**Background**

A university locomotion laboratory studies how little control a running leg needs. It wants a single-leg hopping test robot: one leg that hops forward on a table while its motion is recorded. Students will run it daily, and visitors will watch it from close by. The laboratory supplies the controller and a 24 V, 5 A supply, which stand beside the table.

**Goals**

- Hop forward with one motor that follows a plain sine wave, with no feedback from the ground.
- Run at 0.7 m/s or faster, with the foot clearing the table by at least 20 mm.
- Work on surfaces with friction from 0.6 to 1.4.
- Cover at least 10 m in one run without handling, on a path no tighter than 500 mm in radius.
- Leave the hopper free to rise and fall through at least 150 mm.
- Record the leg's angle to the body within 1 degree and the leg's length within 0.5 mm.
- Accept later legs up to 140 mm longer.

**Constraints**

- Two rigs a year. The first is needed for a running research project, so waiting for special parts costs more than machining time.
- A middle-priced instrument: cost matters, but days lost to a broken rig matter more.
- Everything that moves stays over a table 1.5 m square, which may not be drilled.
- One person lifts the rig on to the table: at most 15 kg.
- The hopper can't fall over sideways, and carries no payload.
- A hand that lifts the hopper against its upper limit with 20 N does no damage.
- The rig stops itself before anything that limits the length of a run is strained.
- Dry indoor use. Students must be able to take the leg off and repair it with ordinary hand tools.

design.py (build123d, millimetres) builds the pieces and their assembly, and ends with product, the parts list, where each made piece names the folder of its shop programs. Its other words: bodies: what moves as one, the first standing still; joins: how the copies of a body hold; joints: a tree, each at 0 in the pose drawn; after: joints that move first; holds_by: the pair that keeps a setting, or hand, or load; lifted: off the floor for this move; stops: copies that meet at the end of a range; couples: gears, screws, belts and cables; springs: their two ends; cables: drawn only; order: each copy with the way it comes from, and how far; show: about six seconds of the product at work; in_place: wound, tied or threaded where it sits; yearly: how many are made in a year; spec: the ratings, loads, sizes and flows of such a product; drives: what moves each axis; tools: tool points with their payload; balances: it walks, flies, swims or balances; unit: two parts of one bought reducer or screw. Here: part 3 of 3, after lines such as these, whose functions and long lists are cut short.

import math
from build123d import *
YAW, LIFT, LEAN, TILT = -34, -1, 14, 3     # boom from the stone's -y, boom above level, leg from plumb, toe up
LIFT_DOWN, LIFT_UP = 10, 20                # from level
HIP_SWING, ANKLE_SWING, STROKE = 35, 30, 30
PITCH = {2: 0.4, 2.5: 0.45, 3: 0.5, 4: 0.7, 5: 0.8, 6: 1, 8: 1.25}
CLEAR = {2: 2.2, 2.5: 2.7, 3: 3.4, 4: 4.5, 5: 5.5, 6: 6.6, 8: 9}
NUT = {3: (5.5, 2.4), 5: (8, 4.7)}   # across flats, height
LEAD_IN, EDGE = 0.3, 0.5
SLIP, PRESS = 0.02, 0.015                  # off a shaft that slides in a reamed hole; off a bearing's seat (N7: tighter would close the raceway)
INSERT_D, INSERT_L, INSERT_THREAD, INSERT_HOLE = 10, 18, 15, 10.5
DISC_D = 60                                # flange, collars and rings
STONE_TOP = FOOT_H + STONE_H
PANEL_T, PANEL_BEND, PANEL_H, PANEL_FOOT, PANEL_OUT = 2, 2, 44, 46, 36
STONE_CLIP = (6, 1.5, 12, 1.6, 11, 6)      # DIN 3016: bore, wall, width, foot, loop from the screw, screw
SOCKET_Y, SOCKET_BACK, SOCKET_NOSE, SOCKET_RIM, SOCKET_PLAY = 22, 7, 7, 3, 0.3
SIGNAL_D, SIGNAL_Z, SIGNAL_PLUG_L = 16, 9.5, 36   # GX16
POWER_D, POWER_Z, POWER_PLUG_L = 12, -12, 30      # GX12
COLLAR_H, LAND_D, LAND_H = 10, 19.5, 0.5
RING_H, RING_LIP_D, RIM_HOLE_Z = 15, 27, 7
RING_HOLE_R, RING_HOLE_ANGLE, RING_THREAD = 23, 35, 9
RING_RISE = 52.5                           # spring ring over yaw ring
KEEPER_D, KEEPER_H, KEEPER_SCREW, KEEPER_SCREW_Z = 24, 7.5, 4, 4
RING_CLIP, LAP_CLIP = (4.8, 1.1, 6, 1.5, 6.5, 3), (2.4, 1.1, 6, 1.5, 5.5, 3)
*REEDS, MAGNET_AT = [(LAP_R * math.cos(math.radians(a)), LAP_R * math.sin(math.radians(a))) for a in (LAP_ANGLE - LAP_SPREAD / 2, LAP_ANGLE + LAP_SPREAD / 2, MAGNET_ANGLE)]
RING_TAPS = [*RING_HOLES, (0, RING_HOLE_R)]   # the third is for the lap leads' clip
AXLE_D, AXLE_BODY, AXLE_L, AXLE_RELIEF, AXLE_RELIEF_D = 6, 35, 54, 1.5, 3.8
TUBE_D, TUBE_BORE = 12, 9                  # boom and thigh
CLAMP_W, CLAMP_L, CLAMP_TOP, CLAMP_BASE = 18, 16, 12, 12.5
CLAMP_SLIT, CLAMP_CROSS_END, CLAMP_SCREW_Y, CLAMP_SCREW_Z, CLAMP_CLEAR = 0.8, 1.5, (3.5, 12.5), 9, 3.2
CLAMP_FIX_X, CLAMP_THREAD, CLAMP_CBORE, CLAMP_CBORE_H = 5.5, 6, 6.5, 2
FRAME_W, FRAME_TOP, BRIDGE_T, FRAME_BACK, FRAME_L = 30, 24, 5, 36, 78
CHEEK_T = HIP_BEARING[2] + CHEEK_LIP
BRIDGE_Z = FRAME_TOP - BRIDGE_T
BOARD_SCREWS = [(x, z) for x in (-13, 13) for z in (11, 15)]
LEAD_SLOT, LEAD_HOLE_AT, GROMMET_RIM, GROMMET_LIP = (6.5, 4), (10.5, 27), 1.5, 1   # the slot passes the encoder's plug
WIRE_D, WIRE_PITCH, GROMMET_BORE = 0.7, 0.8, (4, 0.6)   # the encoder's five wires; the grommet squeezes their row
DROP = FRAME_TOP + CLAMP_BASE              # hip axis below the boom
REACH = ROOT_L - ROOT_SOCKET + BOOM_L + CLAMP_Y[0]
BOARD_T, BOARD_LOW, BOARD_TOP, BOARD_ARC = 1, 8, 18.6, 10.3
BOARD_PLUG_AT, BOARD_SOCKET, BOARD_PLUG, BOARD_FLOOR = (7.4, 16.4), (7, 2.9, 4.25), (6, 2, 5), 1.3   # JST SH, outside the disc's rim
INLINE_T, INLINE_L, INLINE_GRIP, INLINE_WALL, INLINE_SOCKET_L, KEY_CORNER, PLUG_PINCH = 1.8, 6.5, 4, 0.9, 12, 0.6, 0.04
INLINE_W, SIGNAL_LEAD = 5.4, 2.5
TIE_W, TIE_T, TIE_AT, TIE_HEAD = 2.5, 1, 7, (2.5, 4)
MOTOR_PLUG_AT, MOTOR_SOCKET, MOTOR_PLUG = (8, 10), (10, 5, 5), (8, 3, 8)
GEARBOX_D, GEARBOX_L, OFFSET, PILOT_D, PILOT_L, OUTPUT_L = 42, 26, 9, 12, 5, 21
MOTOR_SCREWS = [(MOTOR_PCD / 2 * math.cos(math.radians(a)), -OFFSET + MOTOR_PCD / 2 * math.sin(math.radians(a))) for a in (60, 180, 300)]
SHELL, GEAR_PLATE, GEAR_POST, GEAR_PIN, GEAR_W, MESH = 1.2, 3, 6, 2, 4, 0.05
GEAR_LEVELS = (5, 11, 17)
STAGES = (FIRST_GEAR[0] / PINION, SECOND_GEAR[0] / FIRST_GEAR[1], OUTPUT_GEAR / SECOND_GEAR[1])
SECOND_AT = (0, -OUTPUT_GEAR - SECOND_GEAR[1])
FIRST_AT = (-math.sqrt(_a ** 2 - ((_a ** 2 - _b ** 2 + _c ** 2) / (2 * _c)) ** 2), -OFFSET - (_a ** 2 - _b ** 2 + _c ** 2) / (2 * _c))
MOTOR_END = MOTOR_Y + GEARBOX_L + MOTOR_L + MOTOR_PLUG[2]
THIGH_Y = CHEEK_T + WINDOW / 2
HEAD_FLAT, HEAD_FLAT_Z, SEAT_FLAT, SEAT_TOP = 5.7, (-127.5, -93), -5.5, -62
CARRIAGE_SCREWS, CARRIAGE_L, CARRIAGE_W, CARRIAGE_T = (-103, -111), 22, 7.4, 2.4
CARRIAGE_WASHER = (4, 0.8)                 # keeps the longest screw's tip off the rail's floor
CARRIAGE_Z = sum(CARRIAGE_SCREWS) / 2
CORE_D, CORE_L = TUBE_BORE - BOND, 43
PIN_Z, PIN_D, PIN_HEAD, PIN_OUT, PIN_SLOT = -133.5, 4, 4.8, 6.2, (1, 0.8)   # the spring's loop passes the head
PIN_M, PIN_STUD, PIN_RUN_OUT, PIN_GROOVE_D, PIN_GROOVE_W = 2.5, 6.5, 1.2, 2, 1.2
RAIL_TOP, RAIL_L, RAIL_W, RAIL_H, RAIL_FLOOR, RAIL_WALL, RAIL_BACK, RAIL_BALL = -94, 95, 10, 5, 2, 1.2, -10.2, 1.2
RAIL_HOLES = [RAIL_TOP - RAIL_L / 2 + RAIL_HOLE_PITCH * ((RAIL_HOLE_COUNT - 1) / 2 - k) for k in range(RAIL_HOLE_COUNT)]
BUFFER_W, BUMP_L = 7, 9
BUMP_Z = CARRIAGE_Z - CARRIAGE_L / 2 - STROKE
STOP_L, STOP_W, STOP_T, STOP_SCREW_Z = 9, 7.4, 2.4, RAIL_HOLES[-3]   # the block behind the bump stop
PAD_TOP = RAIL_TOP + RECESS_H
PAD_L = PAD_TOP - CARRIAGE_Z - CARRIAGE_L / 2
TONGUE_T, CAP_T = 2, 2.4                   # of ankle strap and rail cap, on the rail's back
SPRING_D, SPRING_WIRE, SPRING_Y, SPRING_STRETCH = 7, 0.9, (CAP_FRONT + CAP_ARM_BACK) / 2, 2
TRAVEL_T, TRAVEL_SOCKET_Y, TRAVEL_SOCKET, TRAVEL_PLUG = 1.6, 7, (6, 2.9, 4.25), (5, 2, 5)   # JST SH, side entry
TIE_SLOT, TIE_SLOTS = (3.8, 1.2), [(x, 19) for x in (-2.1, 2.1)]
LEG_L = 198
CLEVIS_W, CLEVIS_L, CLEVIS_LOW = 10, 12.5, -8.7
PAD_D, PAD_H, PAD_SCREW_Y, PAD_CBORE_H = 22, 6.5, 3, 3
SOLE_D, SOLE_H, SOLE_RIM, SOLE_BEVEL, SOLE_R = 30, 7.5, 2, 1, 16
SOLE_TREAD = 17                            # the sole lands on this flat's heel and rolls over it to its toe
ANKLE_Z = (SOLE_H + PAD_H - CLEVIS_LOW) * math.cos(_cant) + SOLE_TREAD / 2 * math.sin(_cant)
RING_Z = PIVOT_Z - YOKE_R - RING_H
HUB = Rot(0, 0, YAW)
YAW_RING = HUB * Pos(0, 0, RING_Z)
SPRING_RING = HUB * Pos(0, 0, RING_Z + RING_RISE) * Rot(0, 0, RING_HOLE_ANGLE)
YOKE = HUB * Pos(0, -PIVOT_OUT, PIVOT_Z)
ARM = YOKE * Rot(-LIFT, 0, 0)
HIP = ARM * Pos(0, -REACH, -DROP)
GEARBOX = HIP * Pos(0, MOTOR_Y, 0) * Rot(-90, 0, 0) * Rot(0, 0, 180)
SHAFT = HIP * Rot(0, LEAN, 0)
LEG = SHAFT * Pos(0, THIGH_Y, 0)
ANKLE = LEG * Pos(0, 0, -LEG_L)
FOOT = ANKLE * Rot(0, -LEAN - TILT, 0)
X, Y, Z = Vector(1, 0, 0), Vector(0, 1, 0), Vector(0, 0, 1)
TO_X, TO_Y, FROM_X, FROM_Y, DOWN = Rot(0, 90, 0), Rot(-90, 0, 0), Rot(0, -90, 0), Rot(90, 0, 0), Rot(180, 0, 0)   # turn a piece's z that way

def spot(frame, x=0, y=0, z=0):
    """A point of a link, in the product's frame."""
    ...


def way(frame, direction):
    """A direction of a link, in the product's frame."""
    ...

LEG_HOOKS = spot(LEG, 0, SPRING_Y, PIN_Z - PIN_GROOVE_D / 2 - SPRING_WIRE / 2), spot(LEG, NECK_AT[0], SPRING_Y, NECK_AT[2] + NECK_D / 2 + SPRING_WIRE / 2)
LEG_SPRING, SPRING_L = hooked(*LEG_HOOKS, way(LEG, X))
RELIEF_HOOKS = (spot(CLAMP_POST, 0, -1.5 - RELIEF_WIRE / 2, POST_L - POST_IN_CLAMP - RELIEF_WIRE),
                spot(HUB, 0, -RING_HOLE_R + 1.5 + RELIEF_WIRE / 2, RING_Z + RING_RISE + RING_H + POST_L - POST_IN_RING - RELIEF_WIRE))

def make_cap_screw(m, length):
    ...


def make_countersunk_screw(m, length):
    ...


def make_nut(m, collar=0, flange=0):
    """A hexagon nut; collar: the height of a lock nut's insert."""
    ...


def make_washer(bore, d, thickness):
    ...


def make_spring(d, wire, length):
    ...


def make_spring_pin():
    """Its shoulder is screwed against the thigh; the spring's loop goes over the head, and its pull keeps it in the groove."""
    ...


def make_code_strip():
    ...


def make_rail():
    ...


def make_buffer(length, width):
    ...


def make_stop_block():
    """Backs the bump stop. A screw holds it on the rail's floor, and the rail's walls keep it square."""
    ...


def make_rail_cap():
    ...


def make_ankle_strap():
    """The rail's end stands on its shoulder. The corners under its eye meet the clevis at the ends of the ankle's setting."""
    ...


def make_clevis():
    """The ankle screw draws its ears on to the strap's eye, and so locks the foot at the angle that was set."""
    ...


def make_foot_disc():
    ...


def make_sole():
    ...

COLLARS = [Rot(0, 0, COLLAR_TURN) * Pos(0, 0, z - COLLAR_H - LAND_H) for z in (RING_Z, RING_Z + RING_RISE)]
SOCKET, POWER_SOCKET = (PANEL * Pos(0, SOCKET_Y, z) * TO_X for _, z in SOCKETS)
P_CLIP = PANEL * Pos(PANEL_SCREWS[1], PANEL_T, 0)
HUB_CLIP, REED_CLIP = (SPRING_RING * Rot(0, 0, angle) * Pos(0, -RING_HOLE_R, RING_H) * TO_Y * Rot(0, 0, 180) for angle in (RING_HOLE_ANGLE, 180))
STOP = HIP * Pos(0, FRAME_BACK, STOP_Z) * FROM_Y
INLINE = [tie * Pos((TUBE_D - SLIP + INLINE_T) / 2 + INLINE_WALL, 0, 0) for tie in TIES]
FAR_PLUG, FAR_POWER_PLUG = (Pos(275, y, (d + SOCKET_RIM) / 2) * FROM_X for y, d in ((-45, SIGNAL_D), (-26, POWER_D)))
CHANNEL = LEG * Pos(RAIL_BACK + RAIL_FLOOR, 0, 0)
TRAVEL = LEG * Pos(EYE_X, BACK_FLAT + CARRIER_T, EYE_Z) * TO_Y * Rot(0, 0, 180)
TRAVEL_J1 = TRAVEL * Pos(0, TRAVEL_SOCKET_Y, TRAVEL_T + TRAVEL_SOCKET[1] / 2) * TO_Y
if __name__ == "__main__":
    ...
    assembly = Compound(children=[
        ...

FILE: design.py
        *[LEG * Pos(HEAD_FLAT, 0, z) * TO_X * make_washer(CLEAR[2], *CARRIAGE_WASHER) for z in CARRIAGE_SCREWS],  # Carriage washer
        *[LEG * Pos(HEAD_FLAT + CARRIAGE_WASHER[1], 0, z) * TO_X * make_cap_screw(2, 14) for z in CARRIAGE_SCREWS],  # Carriage screw
        LEG * Pos(0, (SLIP - TUBE_D) / 2, PIN_Z) * FROM_Y * make_spring_pin(),  # Spring pin-1
        LEG_SPRING * make_spring(SPRING_D, SPRING_WIRE, SPRING_L),  # Leg spring-1
        LEG * make_rail(),  # Rail-1
        CHANNEL * Pos(0, 0, PAD_TOP) * TO_X * make_buffer(PAD_L, BUFFER_W),  # Rebound pad-1
        CHANNEL * Pos(0, 0, BUMP_Z) * TO_X * make_buffer(BUMP_L, BUFFER_W),  # Bump stop-1
        CHANNEL * make_stop_block(),  # Stop block-1
        CHANNEL * Pos(STOP_T, 0, STOP_SCREW_Z) * TO_X * make_countersunk_screw(2, 4),  # Stop screw-1
        LEG * Pos(0, RAIL_W / 2, 0) * make_code_strip(),  # Code strip-1
        LEG * make_rail_cap(),  # Rail cap-1
        ANKLE * make_ankle_strap(),  # Ankle strap-1
        *[LEG * Pos(RAIL_BACK - t, 0, RAIL_HOLES[k]) * FROM_X * make_countersunk_screw(2, 4) for k, t in ((0, CAP_T), (-2, TONGUE_T), (-1, TONGUE_T))],  # Rail screw
        FOOT * make_clevis(),  # Clevis-1
        FOOT * Pos(0, CLEVIS_L / 2, 0) * TO_Y * make_cap_screw(3, 18),  # Ankle screw-1
        FOOT * Pos(0, -CLEVIS_L / 2, 0) * FROM_Y * make_nut(3, collar=1.6),  # Ankle nut-1
        FOOT * Pos(0, 0, CLEVIS_LOW - PAD_H) * make_foot_disc(),  # Foot disc-1
        *[FOOT * Pos(0, y, CLEVIS_LOW - PAD_H + PAD_CBORE_H) * DOWN * make_cap_screw(2, 6) for y in (-PAD_SCREW_Y, PAD_SCREW_Y)],  # Foot screw
        FOOT * Pos(0, 0, CLEVIS_LOW - PAD_H) * make_sole(),  # Sole-1
    ])


# ---------------------------------------------------------------- product
ORANGE, RED, BLACK, SILVER, BLACK_STEEL, BRIGHT = "#cf4a12 anodised", "#c02c10 anodised", "#161618 anodised", "aluminium", "blackened steel", "stainless steel"
# 42 mN m an ampere and 35 mN m at 0.9 A
GEARMOTOR = "spur gearbox motor 42 mm, coreless brushed, steel gears, 24 V 0.9 A, 20:1, 0.5 N m at 220 rpm, keyed shaft"
BALL_SLIDE = "miniature linear ball slide, stainless U-rail 10 x 5 x 95 with carriage, two M2 and two 2 H7 holes"


def made(folder, material, finish, **more):
    return {"folder": folder, "material": material, "finish": finish, **more}


def plastic(name, grams, finish="black plastic"):
    return {"bought": name, "material": "PA6", "finish": finish, "grams": grams}


def thread(male, d, pitch, start, end):
    return {"male": male, "d": d, "pitch": pitch, "from": list(start), "to": list(end)}


def connector(socket, nut, plug, d, poles, grams):
    """The three pieces of a round GX connector."""
    threads = ([thread(True, d, 1, (0, 0, 0), (0, 0, -PANEL_T - SOCKET_BACK)), thread(True, d, 1, (0, 0, 2), (0, 0, 2 + SOCKET_NOSE))],
               [thread(False, d, 1, (0, 0, 0), (0, 0, 3))], [thread(False, d, 1, (0, 0, 0), (0, 0, SOCKET_NOSE - 1))])
    sold = f"GX{d} panel socket, {poles} poles, 5 A", f"panel nut M{d} x 1", f"GX{d} cable plug, {poles} poles, 5 A"
    return {name: {"bought": what, "material": "brass", "finish": "chrome", "grams": g, "threads": t} for name, what, g, t in zip((socket, nut, plug), sold, grams, threads)}


def copies(name, *numbers):
    return [f"{name}-{n}" for n in numbers]


def bearing(name, *numbers):
    return copies(f"{name} bearing inner", *numbers) + copies(f"{name} bearing outer", *numbers)


def put(names, frame=Location(), side=Z, travel=30):
    return {"put": [names] if isinstance(names, str) else names, "from": way(frame, side), "travel": travel}


def lead(d, cores, *stretches):
    """A cable through stretches of (body, frame, points); at each point it follows the arc through its neighbours."""
    points = [(body, Vector(spot(frame, *p))) for body, frame, row in stretches for p in row]
    ways = [(b[1] - a[1]) / (b[1] - a[1]).length ** 2 for a, b in zip(points, points[1:])]
    inner = [(a + b).normalized() for a, b in zip(ways, ways[1:])]
    first, last = (chord * 2 * chord.dot(inner[k]) / chord.dot(chord) - inner[k] for k, chord in ((0, ways[0]), (-1, ways[-1])))
    return {"d": d, "cores": cores, "finish": "black rubber", "through": [[body, list(p), list(along)] for (body, p), along in zip(points, [first, *inner, last])]}

def encoder_wire(k):
    """Wire k from the middle of the encoder's five: straight from the plug past the disc's rim, up through the grommet, and to the in-line plug."""
    (x, z), (hole_x, hole_y), side = BOARD_PLUG_AT, LEAD_HOLE_AT, k * WIRE_PITCH
    back, top = CHEEK_T + BOARD_T + BOARD_FLOOR + BOARD_PLUG[2], FRAME_TOP + GROMMET_LIP
    return lead(WIRE_D, 1, ("boom", HIP, [(x + k, back, z), (x + k, 17, z), (7.7 + 0.9 * k, 20, 16.1), (9.5 + side, 24, 15), (10.3 + side, 26.1, 15.9),
                                          (hole_x + side, hole_y, BRIDGE_Z - GROMMET_LIP), (hole_x + side, hole_y, BRIDGE_Z), (hole_x + side, hole_y, top), (10.2 + side, 27.4, 30.5),
                                          (8.8 + 0.6 * k, 31 + 0.3 * k, 35.5 - 0.5 * k)]), plugged(0, 1, -side))


def wound(d, turn, start=0, end=None):
    """A lead's points where it winds round the boom, turn degrees from the thigh's lead."""
    r = (TUBE_D + d) / 2 + TIE_T + LEAD_IN
    return [(r * math.cos(math.radians(a + turn)), y, DROP + r * math.sin(math.radians(a + turn))) for y, a in WINDING[start:end]]


def plugged(k, end, aside=0):
    """A lead's last stretch into an in-line plug (end 1), or its first out of the socket (end -1)."""
    z = INLINE_SOCKET_L - INLINE_GRIP + INLINE_L if end > 0 else 0
    return "boom", INLINE[k], [(0, aside, z + 1.5 * end), (0, aside, z)][::end]


def gripped(clip, y, z):
    """A lead's straight way through a P-clip, y and z from the middle of its loop."""
    bore, wall, width, _, reach, _ = clip
    return [(x, bore / 2 + wall + y, reach + z) for x in (-width / 2 - EDGE, -width / 2, width / 2, width / 2 + EDGE)]


def shifted(points, x, z):
    return [(px + x, py, pz + z) for px, py, pz in points]


def clipped(place, rise, *over_rim):
    """A lead's stretches through the hub's clip and over the spring ring."""
    top = RING_Z + RING_RISE + RING_H + rise
    return ("anchor", HUB_CLIP, gripped(RING_CLIP, *place)[::-1]), ("anchor", BEHIND, [(15, 10, top), (5, 30, top - 0.5), *over_rim])


def lap_lead(k, *over_rim):
    """A lap switch's lead: up out of the spring ring, in an arc to its clip, and over the rim."""
    reed, lane = Vector(*REEDS[k], RING_H), (-0.6, 0.6)[k]
    toward = (Vector(-LAP_CLIP[2], RING_HOLE_R - LAP_CLIP[4] - lane, RING_H) - reed).normalized()
    arc = [tuple(reed + (toward * (1 - math.cos(a)) + Z * math.sin(a)) * LAP_BEND) for a in map(math.radians, (0, 55, 110))]
    return ("anchor", SPRING_RING, arc), ("anchor", REED_CLIP, gripped(LAP_CLIP, 0, lane)), ("anchor", BEHIND, over_rim)


def hanging(back, across):
    """A lead's stretches from the rings down to the stone. All its slack hangs here, in a belly; the top goes round with the hub."""
    points = [(x, y + back, z) for x, (y, z) in zip(across, BELLY)]
    return (("anchor", BEHIND, [p for p in points if p[2] > HUB_LOW]),
            ("frame", BEHIND, [*(p for p in points if p[2] <= HUB_LOW), *((across[-1], y + back, STONE_TOP + z) for y, z in LANDING)]))


def ending(lane, y, z, socket, cup):
    """A lead's stretches over the stone's back edge, in its lane, and through the P-clip to a socket's solder cup."""
    back = -PANEL_T - SOCKET_BACK
    return (("frame", Location(), [(lane, 112, STONE_TOP + 2), (lane, 124, STONE_TOP + 2), (18 + lane / 2, 131.5 + y, 46 + 1.5 * z)]),
            ("frame", P_CLIP, gripped(STONE_CLIP, y, z)), ("frame", socket, [(*cup, back - 1), (*cup, back)]))


def hop(number):
    steps = []
    for k, (give, flight) in enumerate(HOP, 1):
        hip = GAIT_SWING * math.sin(2 * math.pi * k / len(HOP))
        tilt = math.radians(hip - TILT)
        foot = (SOLE_H + PAD_H - CLEVIS_LOW) * math.cos(tilt) + SOLE_TREAD / 2 * abs(math.sin(tilt))
        rise = foot - ANKLE_Z + (LEG_L - give) * math.cos(math.radians(LEAN + hip)) - LEG_L * math.cos(math.radians(LEAN)) + flight + 1
        yaw = -HOP_YAW * (number + k / len(HOP))
        steps.append({"move": {"yaw": yaw, "anchor": yaw, "lift": math.degrees(rise / (REACH - THIGH_Y)), "hip": hip, "leg": give},
                      "seconds": 5 / GAIT_HZ / len(HOP), "steady": True})
    return steps


# The gait: the hip swings in a sine about the forward LEAN; about plumb the hopper only shuffles. On friction of 0.6 to 1.4 it asks 0.39 to 0.49 N m rms
# and 0.95 at most, the leg gives 17 mm, the sole clears the table by 49 to 28 mm, and the hopper runs at 0.85 to 1 m/s.
GAIT_SWING, GAIT_HZ, HOP_YAW, HOP_LIFT = 15, 3.5, 25, 3
HOP = [(0, 37), (0, 40), (0, 36), (0, 21), (0, 0), (17, 0), (13, 0), (3, 0), (0, 9), (0, 17), (0, 24), (0, 30)]   # the leg's give and the sole's height, through one swing
WINDING = [(98, -5), (122, -50), (150, -95), (178, -145), (202, -198), (221, -217), (238, -245), (260, -298), (283, -355), (310, -405), (336, -450), (362, -495), (385, -535)]
PAST_CLAMP = [(-11, -195, 0), (-11, -175, 0)]
TO_HUB, OVER_RING = [(-5, -155, 11), (5, -128, 17), (10, -80, 29), (13, -25, 43)], [(12.5, 18, 47)]
HUB_LOW, BEHIND = RING_Z - 2 * COLLAR_H, Rot(0, 0, -22)
BELLY = [(39, 272), (44, 250), (58, 227), (88, 207), (122, 188), (145, 157), (140, 124), (113, 102), (81, 92), (63, 79), (66, 64)]   # behind the column, over the table
LANDING, LAP_BEND = [(78, 3), (88, 1.8)], 4
ROOT_LOOP = [(-7, -140, -3), (-6.5, -95, -4.5), (-2, -72, -8), (6, -56, -7), (13, -48, 4), (15.5, -38, 19), (15.5, -24, 33), (15, 0, 44)]
RING_THREADS = [*(thread(False, 3, 0.5, (x, y, RING_H), (x, y, RING_H - RING_THREAD)) for x, y in RING_TAPS),
                thread(False, 3, 0.5, (0, -DISC_D / 2, RIM_HOLE_Z), (0, RING_THREAD - DISC_D / 2, RIM_HOLE_Z))]
CLAMP_THREADS = [*(thread(False, 3, 0.5, (x, CLAMP_L / 2, -CLAMP_BASE), (x, CLAMP_L / 2, CLAMP_THREAD - CLAMP_BASE)) for x in (-CLAMP_FIX_X, CLAMP_FIX_X)),
                 *(thread(False, 3, 0.5, (-CLAMP_SLIT / 2, y, CLAMP_SCREW_Z), (-CLAMP_W / 2, y, CLAMP_SCREW_Z)) for y in CLAMP_SCREW_Y)]

product = {
    "name": "Single-leg hopping test robot",
    "yearly": 2,
    "pieces": {
        "Stone": {"bought": "granite base plate 250 x 250 x 50, cored for inserts", "material": "granite", "finish": "#2b2c2b paint", "grams": 9300},
        "Rubber foot": {"bought": "FOOT 20x5"},
        "Foot arm": made("foot_arm", "aluminium 6061-T6", SILVER),
        "Stone insert": {"bought": "bond-in threaded insert M6, 10 x 18", "material": "stainless steel 304", "finish": BRIGHT, "grams": 8,
                         "threads": [thread(False, 6, 1, (0, 0, 0), (0, 0, -INSERT_THREAD))]},
        "Column plate": made("column_plate", "stainless steel 303", "steel"),
        "Flange": made("flange", "stainless steel 303", BRIGHT),
        "Column": made("column", "stainless steel 303", "steel"),
        "Socket bracket": made("socket_bracket", "aluminium 5052-H32", SILVER),
        "P-clip": {"bought": "rubber-lined P-clip 6 x 12, for M6", "material": "stainless steel 304", "finish": BRIGHT, "grams": 4},
        **connector("Socket", "Socket nut", "Plug", SIGNAL_D, 10, (10, 3, 16)),
        **connector("Power socket", "Power socket nut", "Power plug", POWER_D, 2, (5, 2, 9)),
        "Clamp collar": made("clamp_collar", "stainless steel 303", BRIGHT),
        "Yaw ring": made("bearing_ring", "aluminium 6061-T6", SILVER, threads=RING_THREADS),
        "Spring ring": made("bearing_ring", "aluminium 6061-T6", RED, threads=RING_THREADS),
        "Keeper": made("keeper", "stainless steel 303", BRIGHT),
        "Keeper screw": {"bought": "set screw M4x4 with a brass tip", "material": "stainless steel 304", "finish": BLACK_STEEL, "grams": 0.3,
                         "threads": [thread(True, KEEPER_SCREW, PITCH[KEEPER_SCREW], (0, 0, 0), (0, 0, -4))]},
        "Lap switch": plastic("reed sensor with NAMUR resistors (1k in series, 10k across), barrel 4 x 13, 30 V 20 mA", 0.3),
        "Lap magnet": {"bought": "MAGNET 4x2"},
        "Hub clip": plastic("nylon P-clip 4.8 x 6, for M3", 0.3),
        "Lap clip": plastic("nylon P-clip 2.4 x 6, for M3", 0.2),
        "Yoke": made("yoke", "aluminium 6061-T6", SILVER),
        "Lift axle": made("lift_axle", "stainless steel 303", BRIGHT,
                          threads=[thread(True, 5, 0.8, (0, 0, s * AXLE_L / 2), (0, 0, s * (AXLE_BODY / 2 + AXLE_RELIEF))) for s in (-1, 1)]),
        "Axle nut": {"bought": "flanged lock nut M5, anodised aluminium", "material": "aluminium 7075-T6", "finish": "#18a8c4 anodised", "grams": 1,
                     "threads": [thread(False, 5, 0.8, (0, 0, 0), (0, 0, NUT[5][1]))]},
        "Shim": {"bought": "shim ring 6 x 8 x 1", "material": "stainless steel 304", "finish": BRIGHT, "grams": 0.2},
        "Lift spacer": made("lift_spacer", "stainless steel 303", BRIGHT),
        "Bearing spacer": made("bearing_spacer", "stainless steel 303", BRIGHT),
        "Lift pad": made("lift_pad", "rubber NBR", "black rubber"),
        "Root block": made("root_block", "aluminium 6061-T6", SILVER),
        "Boom": {"bought": "roll-wrapped carbon fibre tube, ground, 12 x 9 x 580", "material": "carbon fibre", "finish": "#26282a plastic", "grams": 45},
        "Boom clamp": made("boom_clamp", "aluminium 6061-T6", ORANGE, threads=CLAMP_THREADS),
        "Spring clamp": made("boom_clamp", "aluminium 6061-T6", RED, threads=CLAMP_THREADS),
        "Relief spring": made("relief_spring", "stainless steel 304", BRIGHT),
        "Hip frame": made("hip_frame", "aluminium 6061-T6", ORANGE),
        "Grommet": {"bought": "slit rubber grommet for flat cable 4 x 0.7, for a 6.5 x 4 slot in 5 mm", "material": "rubber NBR", "finish": "black rubber", "grams": 0.1},
        "Hip shaft": made("hip_shaft", "stainless steel 303", BRIGHT),
        "Cross pin": {"bought": "slotted spring pin ISO 8752 2 x 16", "material": "spring steel", "finish": BLACK_STEEL, "grams": 0.25},
        "Stop pin": {"bought": "headed hinge pin 4 x 12.5, hardened, grooved for a ring of 3.2", "material": "steel C45", "finish": BLACK_STEEL, "grams": 1.6},
        "Stop sleeve": {"bought": "polyurethane buffer sleeve 3.8 x 10 x 6.5, 90 Shore A", "material": "TPU", "finish": "black rubber", "grams": 0.5},
        "Stop clip": {"bought": "DIN6799 3.2", "finish": BLACK_STEEL},
        "E-clip": {"bought": "DIN6799 5", "finish": BLACK_STEEL},
        "Encoder board": made("encoder_board", "FR4", "green"),
        "Encoder reader": {"bought": "slotted optical encoder module, 2 channels and index, gull-wing leads, 5 V 30 mA", "material": "PPS-GF40", "finish": "black plastic", "grams": 1},
        "Board socket": plastic("JST SH board socket, upright, 5 poles, 1 A", 0.1, "white plastic"),
        "Board plug": plastic("JST SH plug, 5 poles, 1 A", 0.1, "white plastic"),
        "Encoder plug": plastic("keyed in-line plug, 5 poles at 0.8 mm, 0.5 A", 0.1),
        "Encoder socket": plastic("keyed in-line socket, 5 poles at 0.8 mm, 0.5 A", 0.4),
        "Sensor plug": plastic("keyed in-line plug, 5 poles at 0.8 mm, 0.5 A", 0.1),
        "Sensor socket": plastic("keyed in-line socket, 5 poles at 0.8 mm, 0.5 A", 0.4),
        "Motor plug": plastic("keyed plug, 2 poles, 5 A", 0.4),
        "Encoder tie": plastic("cable tie 2.5 x 100", 0.2),
        "Sensor tie": plastic("cable tie 2.5 x 100", 0.2),
        "Code hub": made("code_hub", "aluminium 6061-T6", SILVER),
        "Code disc": {"bought": "encoder code disc 30 x 0.5, D-bore 10, 500 lines and index", "material": "PET", "finish": "clear", "grams": 0.5},
        "Code hub pin": {"bought": "slotted spring pin ISO 8752 2 x 10", "material": "spring steel", "finish": BLACK_STEEL, "grams": 0.15},
        "Key": {"bought": "parallel key DIN 6885 A 2 x 2 x 10", "material": "steel C45", "finish": "steel", "grams": 0.3},
        "Coupling slider": made("coupling_slider", "acetal (POM)", "#1f4a3c plastic"),
        "Motor hub": made("motor_hub", "aluminium 6061-T6", SILVER),
        "Motor bracket": made("motor_bracket", "aluminium 6061-T6", SILVER),
        "Gearbox case": {"bought": GEARMOTOR, "material": "zinc", "finish": "#8a919c paint", "grams": 80,
                         "threads": [thread(False, 4, 0.7, (-x, y, 0), (-x, y, 2 * GEAR_PLATE + 1)) for x, y in MOTOR_SCREWS]},
        "Output gear": {"bought": GEARMOTOR, "material": "steel C45", "finish": "steel", "grams": 12},
        "Second gear": {"bought": GEARMOTOR, "material": "steel C45", "finish": "steel", "grams": 6},
        "First gear": {"bought": GEARMOTOR, "material": "steel C45", "finish": "steel", "grams": 6},
        "Motor can": {"bought": GEARMOTOR, "material": "steel DC01", "finish": "zinc steel", "grams": 185},
        "Motor rotor": {"bought": GEARMOTOR, "material": "copper", "finish": "copper", "grams": 19},
        "Leg block": made("leg_block", "aluminium 6061-T6", ORANGE),
        "Thigh": made("thigh", "aluminium 6061-T6", "#d4d5d0 anodised"),
        "Thigh core": made("thigh_core", "aluminium 6061-T6", BLACK, threads=[thread(False, PIN_M, PITCH[PIN_M], (0, -CORE_D / 2, PIN_Z), (0, CORE_D / 2, PIN_Z))]),
        "Spring pin": made("spring_pin", "stainless steel 303", BRIGHT, threads=[thread(True, PIN_M, PITCH[PIN_M], (0, 0, -PIN_STUD), (0, 0, -PIN_RUN_OUT))]),
        "Sensor carrier": made("sensor_carrier", "aluminium 6061-T6", BLACK),
        "Travel board": made("travel_board", "FR4", "green"),
        "Travel sensor": {"bought": "reflective encoder head AEDR-8300, 2 channels, 75 lines an inch, 5 V 20 mA", "material": "PC", "finish": "black plastic", "grams": 0.1},
        "Travel socket": plastic("JST SH board socket, side entry, 4 poles, 1 A", 0.1, "white plastic"),
        "Travel plug": plastic("JST SH plug, 4 poles, 1 A", 0.1, "white plastic"),
        "Travel tie": plastic("cable tie 2.5 x 100", 0.1),
        "Code strip": {"bought": "self-adhesive reflective code strip, 75 lines an inch, 38 x 3 x 0.1", "material": "PET", "finish": "#55575a plastic", "grams": 0.02},
        "Carriage washer": {"bought": "spacer washer 2.2 x 4 x 0.8", "material": "stainless steel 304", "finish": BRIGHT, "grams": 0.06},
        "Carriage": {"bought": BALL_SLIDE, "material": "stainless steel 420", "finish": BRIGHT, "grams": 3,
                     "threads": [thread(False, 2, 0.4, (SEAT_FLAT, 0, z), (SEAT_FLAT - CARRIAGE_T, 0, z)) for z in CARRIAGE_SCREWS]},
        "Rail": {"bought": BALL_SLIDE, "material": "stainless steel 420", "finish": "#55575a steel", "grams": 19,
                 "threads": [thread(False, 2, 0.4, (RAIL_BACK, 0, z), (RAIL_BACK + RAIL_FLOOR, 0, z)) for z in RAIL_HOLES]},
        "Leg spring": made("leg_spring", "spring steel", "steel"),
        "Rebound pad": made("rebound_pad", "rubber NBR", "black rubber"),
        "Bump stop": made("bump_stop", "rubber NBR", "black rubber"),
        "Stop block": made("stop_block", "aluminium 7075-T6", "#2a2a2c anodised"),
        "Rail cap": made("rail_cap", "aluminium 7075-T6", SILVER),
        "Ankle strap": made("ankle_strap", "aluminium 7075-T6", SILVER),
        "Clevis": made("clevis", "aluminium 7075-T6", SILVER),
        "Foot disc": made("foot_disc", "aluminium 6061-T6", SILVER),
        "Sole": made("sole", "rubber NR", "#a9d655 plastic"),   # running-shoe rubber
        **{f"{joint} bearing {ring}": {"bought": f"BEARING {number}"} for joint, number in (("Yaw", 6903), ("Hip", 626)) for ring in ("inner", "outer")},
        **{f"{joint} bearing {ring}": {"bought": f"flanged ball bearing {number}", "material": "bearing steel 100Cr6", "finish": "steel", "grams": grams}
           for joint, number, masses in (("Lift", "F686ZZ 6 x 13 x 5", (0.9, 2.1)), ("Rear", "F606ZZ 6 x 17 x 6", (1.6, 4.9))) for ring, grams in zip(("inner", "outer"), masses)},
        "Spring post": {"bought": "ISO4762 M3x18", "finish": "zinc steel"},   # class 10.9
        "Rail screw": {"bought": "ISO10642 M2x4", "finish": "zinc steel"},   # class 10.9
        # Hopping shakes them: every screw without a lock nut goes in with medium threadlocker.
        **{name: {"bought": size, "finish": BLACK_STEEL} for name, size in {
            "Flange screw": "ISO4762 M5x12", "Collar screw": "ISO4762 M4x20", "Pinch screw": "ISO4762 M3x16", "Ankle screw": "ISO4762 M3x18",
            "Motor screw": "ISO4762 M4x10", "Hub clip screw": "ISO4762 M3x8", "Stop screw": "ISO10642 M2x4", "Set screw": "ISO4026 M3x6"}.items()},
        **{name: {"bought": size, "finish": BRIGHT} for name, size in {
            "Plate screw": "ISO10642 M6x20", "Arm screw": "ISO10642 M6x25", "Column screw": "ISO10642 M8x20", "Socket bracket screw": "ISO4762 M6x10", "Yoke screw": "ISO4762 M3x12",
            "Root screw": "ISO4762 M3x12", "Post nut": "ISO4032 M3", "Clamp screw": "ISO7380 M3x8", "Code hub screw": "ISO4762 M2x8",
            "Board screw": "ISO4762 M2x8", "Bracket screw": "ISO4762 M3x10", "Thigh screw": "ISO4762 M2.5x16",
            "Carriage screw": "ISO4762 M2x14", "Carriage dowel": "ISO2338 2x4", "Carrier screw": "ISO4762 M2x10",
            "Ankle nut": "ISO10511 M3", "Foot screw": "ISO4762 M2x6"}.items()},
    },
    # Each spring is listed with the body at one of its ends, and the coupling's floating slider with its hubs
    "bodies": {
        "frame": ["Stone-1"],
        "turret": ["Yaw ring-1", "Yoke-1", "Lift axle-1", "Lift spacer-1", "Bearing spacer-1", *copies("Yaw bearing outer", 1, 2), *copies("Yoke screw", 1, 2),
                   *copies("Axle nut", 1, 2), "Shim-1", *copies("Lift bearing inner", 1, 2)],
        "anchor": ["Spring ring-1", "Spring post-2", "Post nut-2", "Hub clip-1", "Lap clip-1", *copies("Hub clip screw", 1, 2), *copies("Lap switch", 1, 2), *copies("Yaw bearing outer", 3, 4)],
        "boom": ["Root block-1", "Root screw-1", "Boom-1", "Relief spring-1", "Spring post-1", "Post nut-1", "Hip frame-1", "Encoder board-1", "Encoder reader-1", "Motor bracket-1",
                 "Grommet-1", "Gearbox case-1", "Motor can-1", *copies("Lift bearing outer", 1, 2), *copies("Boom clamp", 1, 2), "Spring clamp-1", *copies("Pinch screw", 1, 2, 3),
                 "Hip bearing outer-1", "Rear bearing outer-1", *copies("Motor screw", 1, 2, 3), *(f"{name} screw-{n}" for name in ("Clamp", "Board", "Bracket") for n in (1, 2, 3, 4)),
                 *copies("Lift pad", 1, 2), "Stop pin-1", "Stop sleeve-1", "Stop clip-1", "Board socket-1", "Board plug-1", "Motor plug-1",
                 *(f"{name} {part}-1" for name in ("Encoder", "Sensor") for part in ("plug", "socket", "tie"))],
        "thigh": ["Hip shaft-1", "E-clip-1", "Code hub-1", "Code disc-1", *copies("Code hub screw", 1, 2), "Code hub pin-1", "Coupling slider-1", "Motor hub-1", "Key-1", "Set screw-1", "Output gear-1",
                  "Leg block-1", "Thigh screw-1", "Thigh-1", "Thigh core-1", "Carriage-1", "Leg spring-1", "Spring pin-1", "Hip bearing inner-1", "Rear bearing inner-1",
                  *copies("Cross pin", 1, 2), *copies("Carriage screw", 1, 2), *copies("Carriage washer", 1, 2), *copies("Carriage dowel", 1, 2),
                  "Sensor carrier-1", *copies("Carrier screw", 1, 2), *(f"Travel {part}-1" for part in ("board", "sensor", "socket", "plug", "tie"))],
        "shank": ["Rail-1", "Rebound pad-1", "Bump stop-1", "Stop block-1", "Stop screw-1", "Code strip-1", "Rail cap-1", "Ankle strap-1", *copies("Rail screw", 1, 2, 3)],
        "foot": ["Clevis-1", "Ankle screw-1", "Ankle nut-1", "Foot disc-1", "Sole-1", *copies("Foot screw", 1, 2)],
        "second gear": ["Second gear-1"], "first gear": ["First gear-1"], "rotor": ["Motor rotor-1"],
    },
    "joins": [
        *([name, "Stone-1", "glue"] for name in copies("Stone insert", *range(1, 15))),
        *([f"Rubber foot-{n}", f"Foot arm-{n}", "glue"] for n in (1, 2, 3, 4)),
        *([name, "Column-1", "clamp"] for name in copies("Clamp collar", 1, 2)),
        *([name, "Yaw ring-1", "press"] for name in copies("Yaw bearing outer", 1, 2)),
        *([name, "Spring ring-1", "press"] for name in copies("Yaw bearing outer", 3, 4)),
        *([name, "Root block-1", "press"] for name in copies("Lift bearing outer", 1, 2)),
        *([name, "Hip frame-1", "press"] for name in ("Hip bearing outer-1", "Rear bearing outer-1")),
        *([name, "Leg block-1", "press"] for name in [*copies("Cross pin", 1, 2), "Code hub pin-1"]),
        *([name, "Carriage-1", "press"] for name in copies("Carriage dowel", 1, 2)),
        ["Stop sleeve-1", "Stop pin-1", "press"], ["Stop clip-1", "Stop pin-1", "snap"],
        *([name, "Root block-1", "glue"] for name in copies("Lift pad", 1, 2)),
        *([f"{name} plug-1", f"{name} socket-1", "press"] for name in ("Board", "Encoder", "Sensor", "Travel")), ["Motor plug-1", "Motor can-1", "press"],
        *([f"{name} tie-1", other, "tie"] for name in ("Encoder", "Sensor") for other in ("Boom-1", f"{name} socket-1")),
        *([name, "Spring ring-1", "glue"] for name in copies("Lap switch", 1, 2)),
        ["Travel sensor-1", "Travel board-1", "solder"], ["Travel socket-1", "Travel board-1", "solder"], ["Travel tie-1", "Travel board-1", "tie"],
        ["Lap magnet-1", "Clamp collar-2", "glue"], ["Board socket-1", "Encoder board-1", "solder"], ["Code strip-1", "Rail-1", "glue"],
        *([name, "Boom-1", "clamp"] for name in ["Root block-1", "Spring clamp-1", *copies("Boom clamp", 1, 2)]),
        ["Leg block-1", "Thigh-1", "clamp"], ["E-clip-1", "Hip shaft-1", "snap"], ["Encoder reader-1", "Encoder board-1", "solder"],
        ["Code disc-1", "Code hub-1", "glue"], ["Thigh core-1", "Thigh-1", "glue"], ["Rebound pad-1", "Rail cap-1", "glue"], ["Bump stop-1", "Rail-1", "glue"],
        ["Sole-1", "Foot disc-1", "glue"],
    ],
    "joints": [
        # Yaw has no stop and no slip ring. A run of three laps goes from 1.5 laps before this pose, where the leads hang unwound, to 1.5 after it; then the hopper is led back.
        # From the spring ring's rim to the stone's edge the leads are 405 long or more. Wound tight they would need 354 at 1.5 laps and 378 at 2, so they stay loose.
        {"name": "yaw", "type": "hinge", "on": "frame", "moves": "turret", "at": spot(YAW_RING), "axis": list(Z)},
        {"name": "anchor", "type": "hinge", "on": "frame", "moves": "anchor", "at": spot(SPRING_RING), "axis": list(Z)},   # the relief spring drags it round after the boom
        {"name": "lift", "type": "hinge", "on": "turret", "moves": "boom", "at": spot(YOKE), "axis": way(YOKE, -X), "range": [-LIFT_DOWN - LIFT, LIFT_UP - LIFT],
         "lifted": True},   # without power the leg leans on a hip stop and holds the boom up; the lower stop is reached with the hub set higher or the stand lifted
        {"name": "hip", "type": "hinge", "on": "boom", "moves": "thigh", "at": spot(LEG), "axis": way(HIP, Y), "range": [-HIP_SWING - LEAN, HIP_SWING - LEAN]},
        {"name": "leg", "type": "slide", "on": "thigh", "moves": "shank", "at": spot(CHANNEL, z=CARRIAGE_Z), "axis": way(LEG, Z), "range": [0, STROKE]},
        # The foot is set by hand to stand level at the gait's mean lean. Screw and lock nut then clamp it with 1 N m; a landing asks under 0.4.
        {"name": "ankle", "type": "hinge", "on": "shank", "moves": "foot", "at": spot(ANKLE), "axis": way(ANKLE, Y), "range": [LEAN + TILT - ANKLE_SWING, LEAN + TILT + ANKLE_SWING],
         "after": {"lift": HOP_LIFT}, "holds_by": ["Clevis-1", "Ankle strap-1"]},
        {"name": "second gear", "type": "hinge", "on": "boom", "moves": "second gear", "at": spot(GEARBOX, *SECOND_AT, GEAR_LEVELS[1]), "axis": way(HIP, Y)},
        {"name": "first gear", "type": "hinge", "on": "boom", "moves": "first gear", "at": spot(GEARBOX, *FIRST_AT, GEAR_LEVELS[2]), "axis": way(HIP, Y)},
        {"name": "rotor", "type": "hinge", "on": "boom", "moves": "rotor", "at": spot(GEARBOX, 0, -OFFSET, GEARBOX_L), "axis": way(HIP, Y)},
    ],
    "stops": [
        {"joint": "lift", "at": -LIFT_DOWN - LIFT, "between": ["Lift pad-1", "Yoke-1"]}, {"joint": "lift", "at": LIFT_UP - LIFT, "between": ["Lift pad-2", "Yaw ring-1"]},
        *({"joint": "hip", "at": at - LEAN, "between": ["Leg block-1", "Stop sleeve-1"]} for at in (-HIP_SWING, HIP_SWING)),
        {"joint": "leg", "at": 0, "between": ["Rebound pad-1", "Carriage-1"]}, {"joint": "leg", "at": STROKE, "between": ["Bump stop-1", "Carriage-1"]},
        *({"joint": "ankle", "at": LEAN + TILT + at, "between": ["Clevis-1", "Ankle strap-1"]} for at in (-ANKLE_SWING, ANKLE_SWING)),
    ],
    "couples": [
        {"follows": "second gear", "drive": "hip", "ratio": -STAGES[2], "between": ["Second gear-1", "Output gear-1"], "unit": True},
        {"follows": "first gear", "drive": "second gear", "ratio": -STAGES[1], "between": ["First gear-1", "Second gear-1"], "unit": True},
        {"follows": "rotor", "drive": "first gear", "ratio": -STAGES[0], "between": ["Motor rotor-1", "First gear-1"], "unit": True},
    ],
    "springs": [
        {"copy": "Leg spring-1", "from": ["thigh", LEG_HOOKS[0]], "to": ["shank", LEG_HOOKS[1]]},
        {"copy": "Relief spring-1", "from": ["boom", RELIEF_HOOKS[0]], "to": ["anchor", RELIEF_HOOKS[1]]},
    ],
    "drives": [{"joint": "hip", "by": ["Motor can-1", "Motor rotor-1"], "rated": 0.5, "peak": 1.2, "speed": 1320, "brake": False}],
    "tools": [{"on": "Sole-1", "at": spot(FOOT, z=CLEVIS_LOW - PAD_H - SOLE_H), "payload_kg": 0}],
    "balances": True,   # it hops, and the boom keeps it upright
    # The controller stands off the table, with a fuse and a latching stop button in its 24 V rail, and is left out.
    # Power, on the GX12 and a screened pair of its own: 24 V, 5 A -> H-bridge, limited to 2 A for the gearbox's 1.2 N m and to 0.9 A rms -> two 0.5 mm2 wires -> motor plug
    # -> hip motor (4.8 A at stall; no brake).
    # Signals, on the GX16 and a screened nine-core lead: poles 1 and 2 carry 5 V, 0.1 A and 0 V for all sensors; pole 10 joins the screens, which are earthed at the controller only.
    # Each solder cup is sleeved. The 5 pF that stay unscreened at the plugs, against 400 to the screen, leave 0.3 V of a 24 V edge; the inputs are Schmitt triggers behind 2 us filters.
    # Hip encoder: poles 3 to 5 (A, B, index) -> screened five-core lead -> in-line plug -> five wires -> board J1. Flat and pin put the index within 0.5 degree of plumb;
    # it homes the position loop, which keeps 4 degrees short of the stops.
    # Travel sensor: poles 6 and 7 (A, B) -> screened four-core lead -> in-line plug (the fifth pole is the screen) -> through the thigh -> board J1. The recorder zeroes it in each flight.
    # Lap switches: poles 8 and 9, and 0 V -> a two-core lead each. They turn with the hub, and pass the magnet one after the other, so the controller counts laps up and down,
    # on a back-up cell while it is off. The H-bridge starts only at the first mark, with both switches closed. It is shut off at the last mark, when a mark is a third of a lap late,
    # and at once when a switch's rest current of 0.4 mA fails or is shorted; with 0.15 lap of coasting, the hopper stands within 2 laps of this pose.
    "cables": [
        lead(SIGNAL_LEAD, 4, ("thigh", TRAVEL_J1, [(0, 0, BOARD_FLOOR + TRAVEL_PLUG[2])]), ("thigh", TRAVEL, [(0, TIE_SLOTS[0][1] + y, TRAVEL_T + SIGNAL_LEAD / 2) for y in (-2, 3)]),
             ("thigh", LEG, [(-5.5, 10.5, -95), (-1.5, 8, -86.5), (0, 4.5, -79.5), (0, 1, -71), (0.3, 0, -61), (2.5, 0, -51), (8.5, 0, -42), (15, -1, -27), (19, 2, -8)]),
             ("boom", HIP, [(21, 29, 16), (17.5, 45, 29), (15, 66, 35), (12, 84, 36), *wound(SIGNAL_LEAD, 0, 0, 4)]), plugged(1, 1)),
        lead(SIGNAL_LEAD, 4, plugged(1, -1), ("boom", HIP, wound(SIGNAL_LEAD, 38, 5, 6) + wound(SIGNAL_LEAD, 0, 6)), ("boom", ARM, PAST_CLAMP + TO_HUB), ("turret", YOKE, OVER_RING),
             *clipped((-0.5, -1.15), 3, (-12, 38, 293)), *hanging(0, (-26, -35, -36, -35, -29, -22, -18, -15, -14, -12, -10)), *ending(17, 1.2, 1.2, SOCKET, (1.5, -2.5))),
        *(encoder_wire(k) for k in range(-2, 3)),
        lead(SIGNAL_LEAD, 5, plugged(0, -1), ("boom", HIP, [(10.3, 62.5, 35.5), (11.5, 73, 33), (9.5, 85, 31), *wound(SIGNAL_LEAD, -24)]),
             ("boom", ARM, shifted(PAST_CLAMP, 0, 3) + shifted(TO_HUB, -2.6, 2)), ("turret", YOKE, shifted(OVER_RING, -2.6, 1)),
             *clipped((-0.5, 1.15), 5.5, (-4, 41, 295)), *hanging(2, (-6, -5, -3, 1, 5, 11, 16, 20, 21, 23, 25)), *ending(27, -1.2, 1.2, SOCKET, (-2.5, -2.5))),
        lead(1.5, 1, ("boom", HIP, [(MOTOR_PLUG_AT[0] - 2, MOTOR_END, MOTOR_PLUG_AT[1] - OFFSET), (6, 141, 4), (5.5, 141.5, 11), (5, 133, 19), (1, 116, 25),
                                    (-3, 99, 26), (-10, 93, 28), (-15.5, 101, 31), (-11, 125, 32), (-8, 150, 33), *wound(1.5, -42, 3)]),
             ("boom", ARM, shifted(PAST_CLAMP, -2.5, 4.5) + ROOT_LOOP), ("turret", YOKE, shifted(OVER_RING, 2, 2)),
             *clipped((1.5, 0.75), 8.2, (-10, 43, 295)), *hanging(4, (-23, -29, -28, -27, -25, -21, -14, -8, -5, -1, 2)), *ending(22, 0.2, -1.4, POWER_SOCKET, (0, 2))),
        lead(1.5, 1, ("boom", HIP, [(MOTOR_PLUG_AT[0] + 2, MOTOR_END, MOTOR_PLUG_AT[1] - OFFSET), (10, 141, 4), (10, 141.5, 10), (9, 134, 17), (3, 117, 24),
                                    (-3, 99, 24), (-11, 90, 26), (-17, 101, 31), (-12, 125, 34), (-8, 150, 35), *wound(1.5, -56, 3)]),
             ("boom", ARM, shifted(PAST_CLAMP, -2.5, 6.5) + shifted(ROOT_LOOP, -1.4, 1.4)), ("turret", YOKE, shifted(OVER_RING, 3.5, 3)),
             *clipped((1.5, -0.75), 10, (-10, 45, 297)), *hanging(6, (-22, -28, -27, -25, -24, -20, -13, -6, -3, 1, 4)), *ending(24, -1.3, -1.7, POWER_SOCKET, (0, -2))),
        lead(1.2, 2, *lap_lead(0, (0.5, 24, 306.5), (-2, 32, 304), (-3, 35, 292)),
             *hanging(-2, (-3, -4, -11, -24, -31, -35, -27, -20, -19, -19, -18)), *ending(12, 1.6, -1.7, SOCKET, (3, 2))),
        lead(1.2, 2, *lap_lead(1, (2, 24, 307), (-6, 31, 307), (-22, 30, 306), (-32, 26, 296)),
             *hanging(-7, (-36, -36, -35, -33, -30, -28, -17, -8, -8, -11, -14)), *ending(14, 2.3, -0.5, SOCKET, (0, 2))),
        # the two screened leads to the controller are 2 m long; their far plugs lie beside the stone
        lead(5, 9, ("frame", Location(), [spot(SOCKET, z=3 + SIGNAL_PLUG_L), (150, 140, 28), (172, 100, 4), (172, 30, 3), (186, -20, 7), (215, -42, 8), spot(FAR_PLUG, z=SIGNAL_PLUG_L)])),
        lead(4.5, 2, ("frame", Location(), [spot(POWER_SOCKET, z=3 + POWER_PLUG_L), (152, 143, 11), (178, 102, 3), (178, 32, 3), (191, -8, 5), (218, -24, 6.5), spot(FAR_POWER_PLUG, z=POWER_PLUG_L)])),
    ],
    "order": [
        put("Stone-1"), put(copies("Stone insert", 1, 2, 3, 4, *range(7, 15))), put(copies("Stone insert", 5, 6), side=Y),
        put(copies("Foot arm", 1, 2, 3, 4)), put(copies("Arm screw", *range(1, 9))), put(copies("Rubber foot", 1, 2, 3, 4), side=-Z),
        {"group": "column", "steps": [put("Column plate-1"), put("Flange-1"), put(copies("Flange screw", 1, 2, 3, 4)), put("Column-1"), put("Column screw-1", side=-Z)]},
        put("@column"), put(copies("Plate screw", 1, 2, 3, 4)),
        put("Socket bracket-1", side=Y), put("P-clip-1", side=Y), put(copies("Socket bracket screw", 1, 2), side=Y),
        put("Power socket-1", side=X), put("Power socket nut-1", side=-X), put("Socket-1", side=X), put("Socket nut-1", side=-X),
        put(["Plug-1", "Power plug-1"], side=X), put(["Plug-2", "Power plug-2"]),

        put("Clamp collar-1", travel=260), put("Collar screw-1", COLLARS[0], X, 40),
        # The yaw bearings are pressed with a flat disc that bears on both rings.
        {"group": "turret", "steps": [put("Yaw ring-1"), put(bearing("Yaw", 2), side=-Z), put(bearing("Yaw", 1), side=-Z), put("Yoke-1"), put(copies("Yoke screw", 1, 2))]},
        put("@turret", travel=260), put("Keeper-1", travel=240), put("Keeper screw-1", YAW_RING, Y),
        {"group": "collar", "steps": [put("Clamp collar-2"), put("Lap magnet-1")]}, put("@collar", travel=210), put("Collar screw-2", COLLARS[1], X, 40),
        {"group": "anchor", "steps": [put("Spring ring-1"), put(bearing("Yaw", 4), side=-Z), put(bearing("Yaw", 3), side=-Z), put(copies("Lap switch", 1, 2)),
                                      put("Post nut-2"), put("Spring post-2")]},
        put("@anchor", travel=210), put("Keeper-2", travel=190), put("Keeper screw-2", SPRING_RING, Y),
        {"group": "root", "steps": [put("Root block-1"), put("Lift pad-1", ARM), put("Lift pad-2", ARM, -Z),
                                    put(bearing("Lift", 1), YOKE, -X), put("Bearing spacer-1", YOKE, X), put(bearing("Lift", 2), YOKE, X)]},
        put("@root", YOKE, -Y, 50), put("Shim-1", YOKE, Z, 15), put("Lift spacer-1", YOKE, X), put("Lift axle-1", YOKE, X, 60), put("Axle nut-1", YOKE, -X), put("Axle nut-2", YOKE, X),

        # The hip's clamps are slid on to the boom first, and it lines them up while their screws, which float in the frame, are tightened.
        {"group": "arm", "steps": [
            put("Boom-1"), put("Boom clamp-2", HIP, -Y, 80), put("Boom clamp-1", HIP, -Y),
            {"group": "hip", "steps": [put("Hip frame-1"), put(bearing("Rear", 1), HIP, Y, 50), put(bearing("Hip", 1), HIP, -Y),
                                       {"group": "stop", "steps": [put("Stop pin-1"), put("Stop sleeve-1", STOP, -Z, 20)]},
                                       {"put": ["@stop"], "path": [way(STOP, Z * 8), way(STOP, -X * 25)]}, put("Stop clip-1", STOP, -X, 20)]},
            put("@hip", HIP, -Z), put(copies("Clamp screw", 1, 2, 3, 4), HIP, -Z, 50), put(copies("Pinch screw", 1, 2), HIP, X),
            # The code disc is glued with its flat against the hub's. The wheel is pinned and screwed to the leg block on a 6 mm mandrel, so that the shaft has one piece to find.
            {"group": "block", "steps": [put("Leg block-1"), {"group": "code wheel", "steps": [put("Code hub-1"), put("Code disc-1", HIP, Y)]}, put("@code wheel", LEG, Z, 40),
                                         put("Code hub pin-1", LEG, -Y), put(copies("Code hub screw", 1, 2), LEG, -Y)]},
            put("@block", LEG, -Z, 40), put("Hip shaft-1", HIP, Y, 85), put("E-clip-1", HIP * FROM_Y * Rot(0, 0, 160), -X), put(copies("Cross pin", 1, 2), LEG, X),
            {"group": "board", "steps": [put("Encoder board-1"), put(["Encoder reader-1", "Board socket-1"], HIP, Y), put("Board plug-1", HIP, Y)]}, put("@board", HIP, X, 40),
            *({"put": [f"Board screw-{n}"], "path": [way(HIP, Y * 8.3), way(HIP, X * x)]} for n, (x, _) in enumerate(BOARD_SCREWS, 1)),
            put("Grommet-1", HIP), put("Coupling slider-1", HIP, Y, 12),
            {"group": "drive", "steps": [put("Motor bracket-1"), put(["Gearbox case-1", "Output gear-1", "Second gear-1", "First gear-1", "Motor can-1", "Motor rotor-1"], HIP, Y),
                                         put(copies("Motor screw", 1, 2, 3), HIP, -Y), put("Key-1", SHAFT, X), put("Motor hub-1", HIP, -Y), put("Set screw-1", SHAFT, X)]},
            put("@drive", HIP, Y, 45), put(copies("Bracket screw", 1, 2, 3, 4), HIP),
            put("Spring clamp-1", ARM, Y, 190), put("Pinch screw-3", ARM, X), put("Post nut-1", ARM), put("Spring post-1", ARM)]},
        put("@arm", ARM, -Y), put("Root screw-1", ARM, X),

        {"group": "leg", "steps": [
            {"group": "slide", "steps": [put(["Rail-1", "Carriage-1"]), put(copies("Carriage dowel", 1, 2), LEG, X), put("Code strip-1", LEG, Y), put("Stop block-1", LEG, X),
                                         put("Stop screw-1", LEG, X), put(["Rail cap-1", "Ankle strap-1"], LEG, -X), put(copies("Rail screw", 1, 2, 3), LEG, -X),
                                         put(["Rebound pad-1", "Bump stop-1"], LEG, X)]},
            put("Thigh-1"), put("Thigh core-1", LEG, -Z, 50), put("Spring pin-1", LEG, -Y), put("@slide", LEG, -X),
            put(copies("Carriage washer", 1, 2), LEG, X), put(copies("Carriage screw", 1, 2), LEG, X),
            # The sensor's lead is threaded through the thigh's two ovals, small plug first, and plugged into the board before this is screwed on.
            {"group": "head", "steps": [put("Travel board-1"), put("Travel sensor-1", TRAVEL, -Z), put("Travel socket-1", TRAVEL), put("Travel plug-1", TRAVEL, Y, 6),
                                        {"put": ["Travel tie-1"], "in_place": "tied"}]},
            put("Sensor carrier-1", LEG, Y), put("@head", LEG, Y), put(copies("Carrier screw", 1, 2), LEG, Y),
            put("Leg spring-1", LEG, -Y),   # its upper loop goes over the end of the cap's arm, then its lower loop over the pin's head
            {"group": "foot", "steps": [put("Clevis-1"), put("Foot disc-1", FOOT, -Z), put(copies("Foot screw", 1, 2), FOOT, -Z), put("Sole-1", FOOT, -Z)]},
            put("@foot", FOOT, -Z), put("Ankle screw-1", FOOT, Y), put("Ankle nut-1", FOOT, -Y)]},
        put("@leg", LEG, -Z, 14), put("Thigh screw-1", LEG, X), put("Relief spring-1"),

        put("Motor plug-1", HIP, Y, 10),
        *(step for name, place in zip(("Encoder", "Sensor"), INLINE) for step in (
            put(f"{name} socket-1", place, X), {"put": [f"{name} tie-1"], "in_place": "tied"}, put(f"{name} plug-1", place, Z, 6))),
        put(["Hub clip-1", "Lap clip-1"]), put(copies("Hub clip screw", 1, 2)),
    ],
    "show": [step for number in range(4) for step in hop(number)],
    "spec": {"grams": 12800,
             "volts": 24, "watts": 22,
             "loads": [{"on": "Sole-1", "newtons": 30, "way": way(LEG, Z)},   # the spring at full stroke
                       {"on": "Sole-1", "newtons": 15, "way": way(HUB, -Y)},   # the foot scrubs toward the column as the boom sinks
                       {"joint": "hip", "newton_metres": 1.2}]},
}
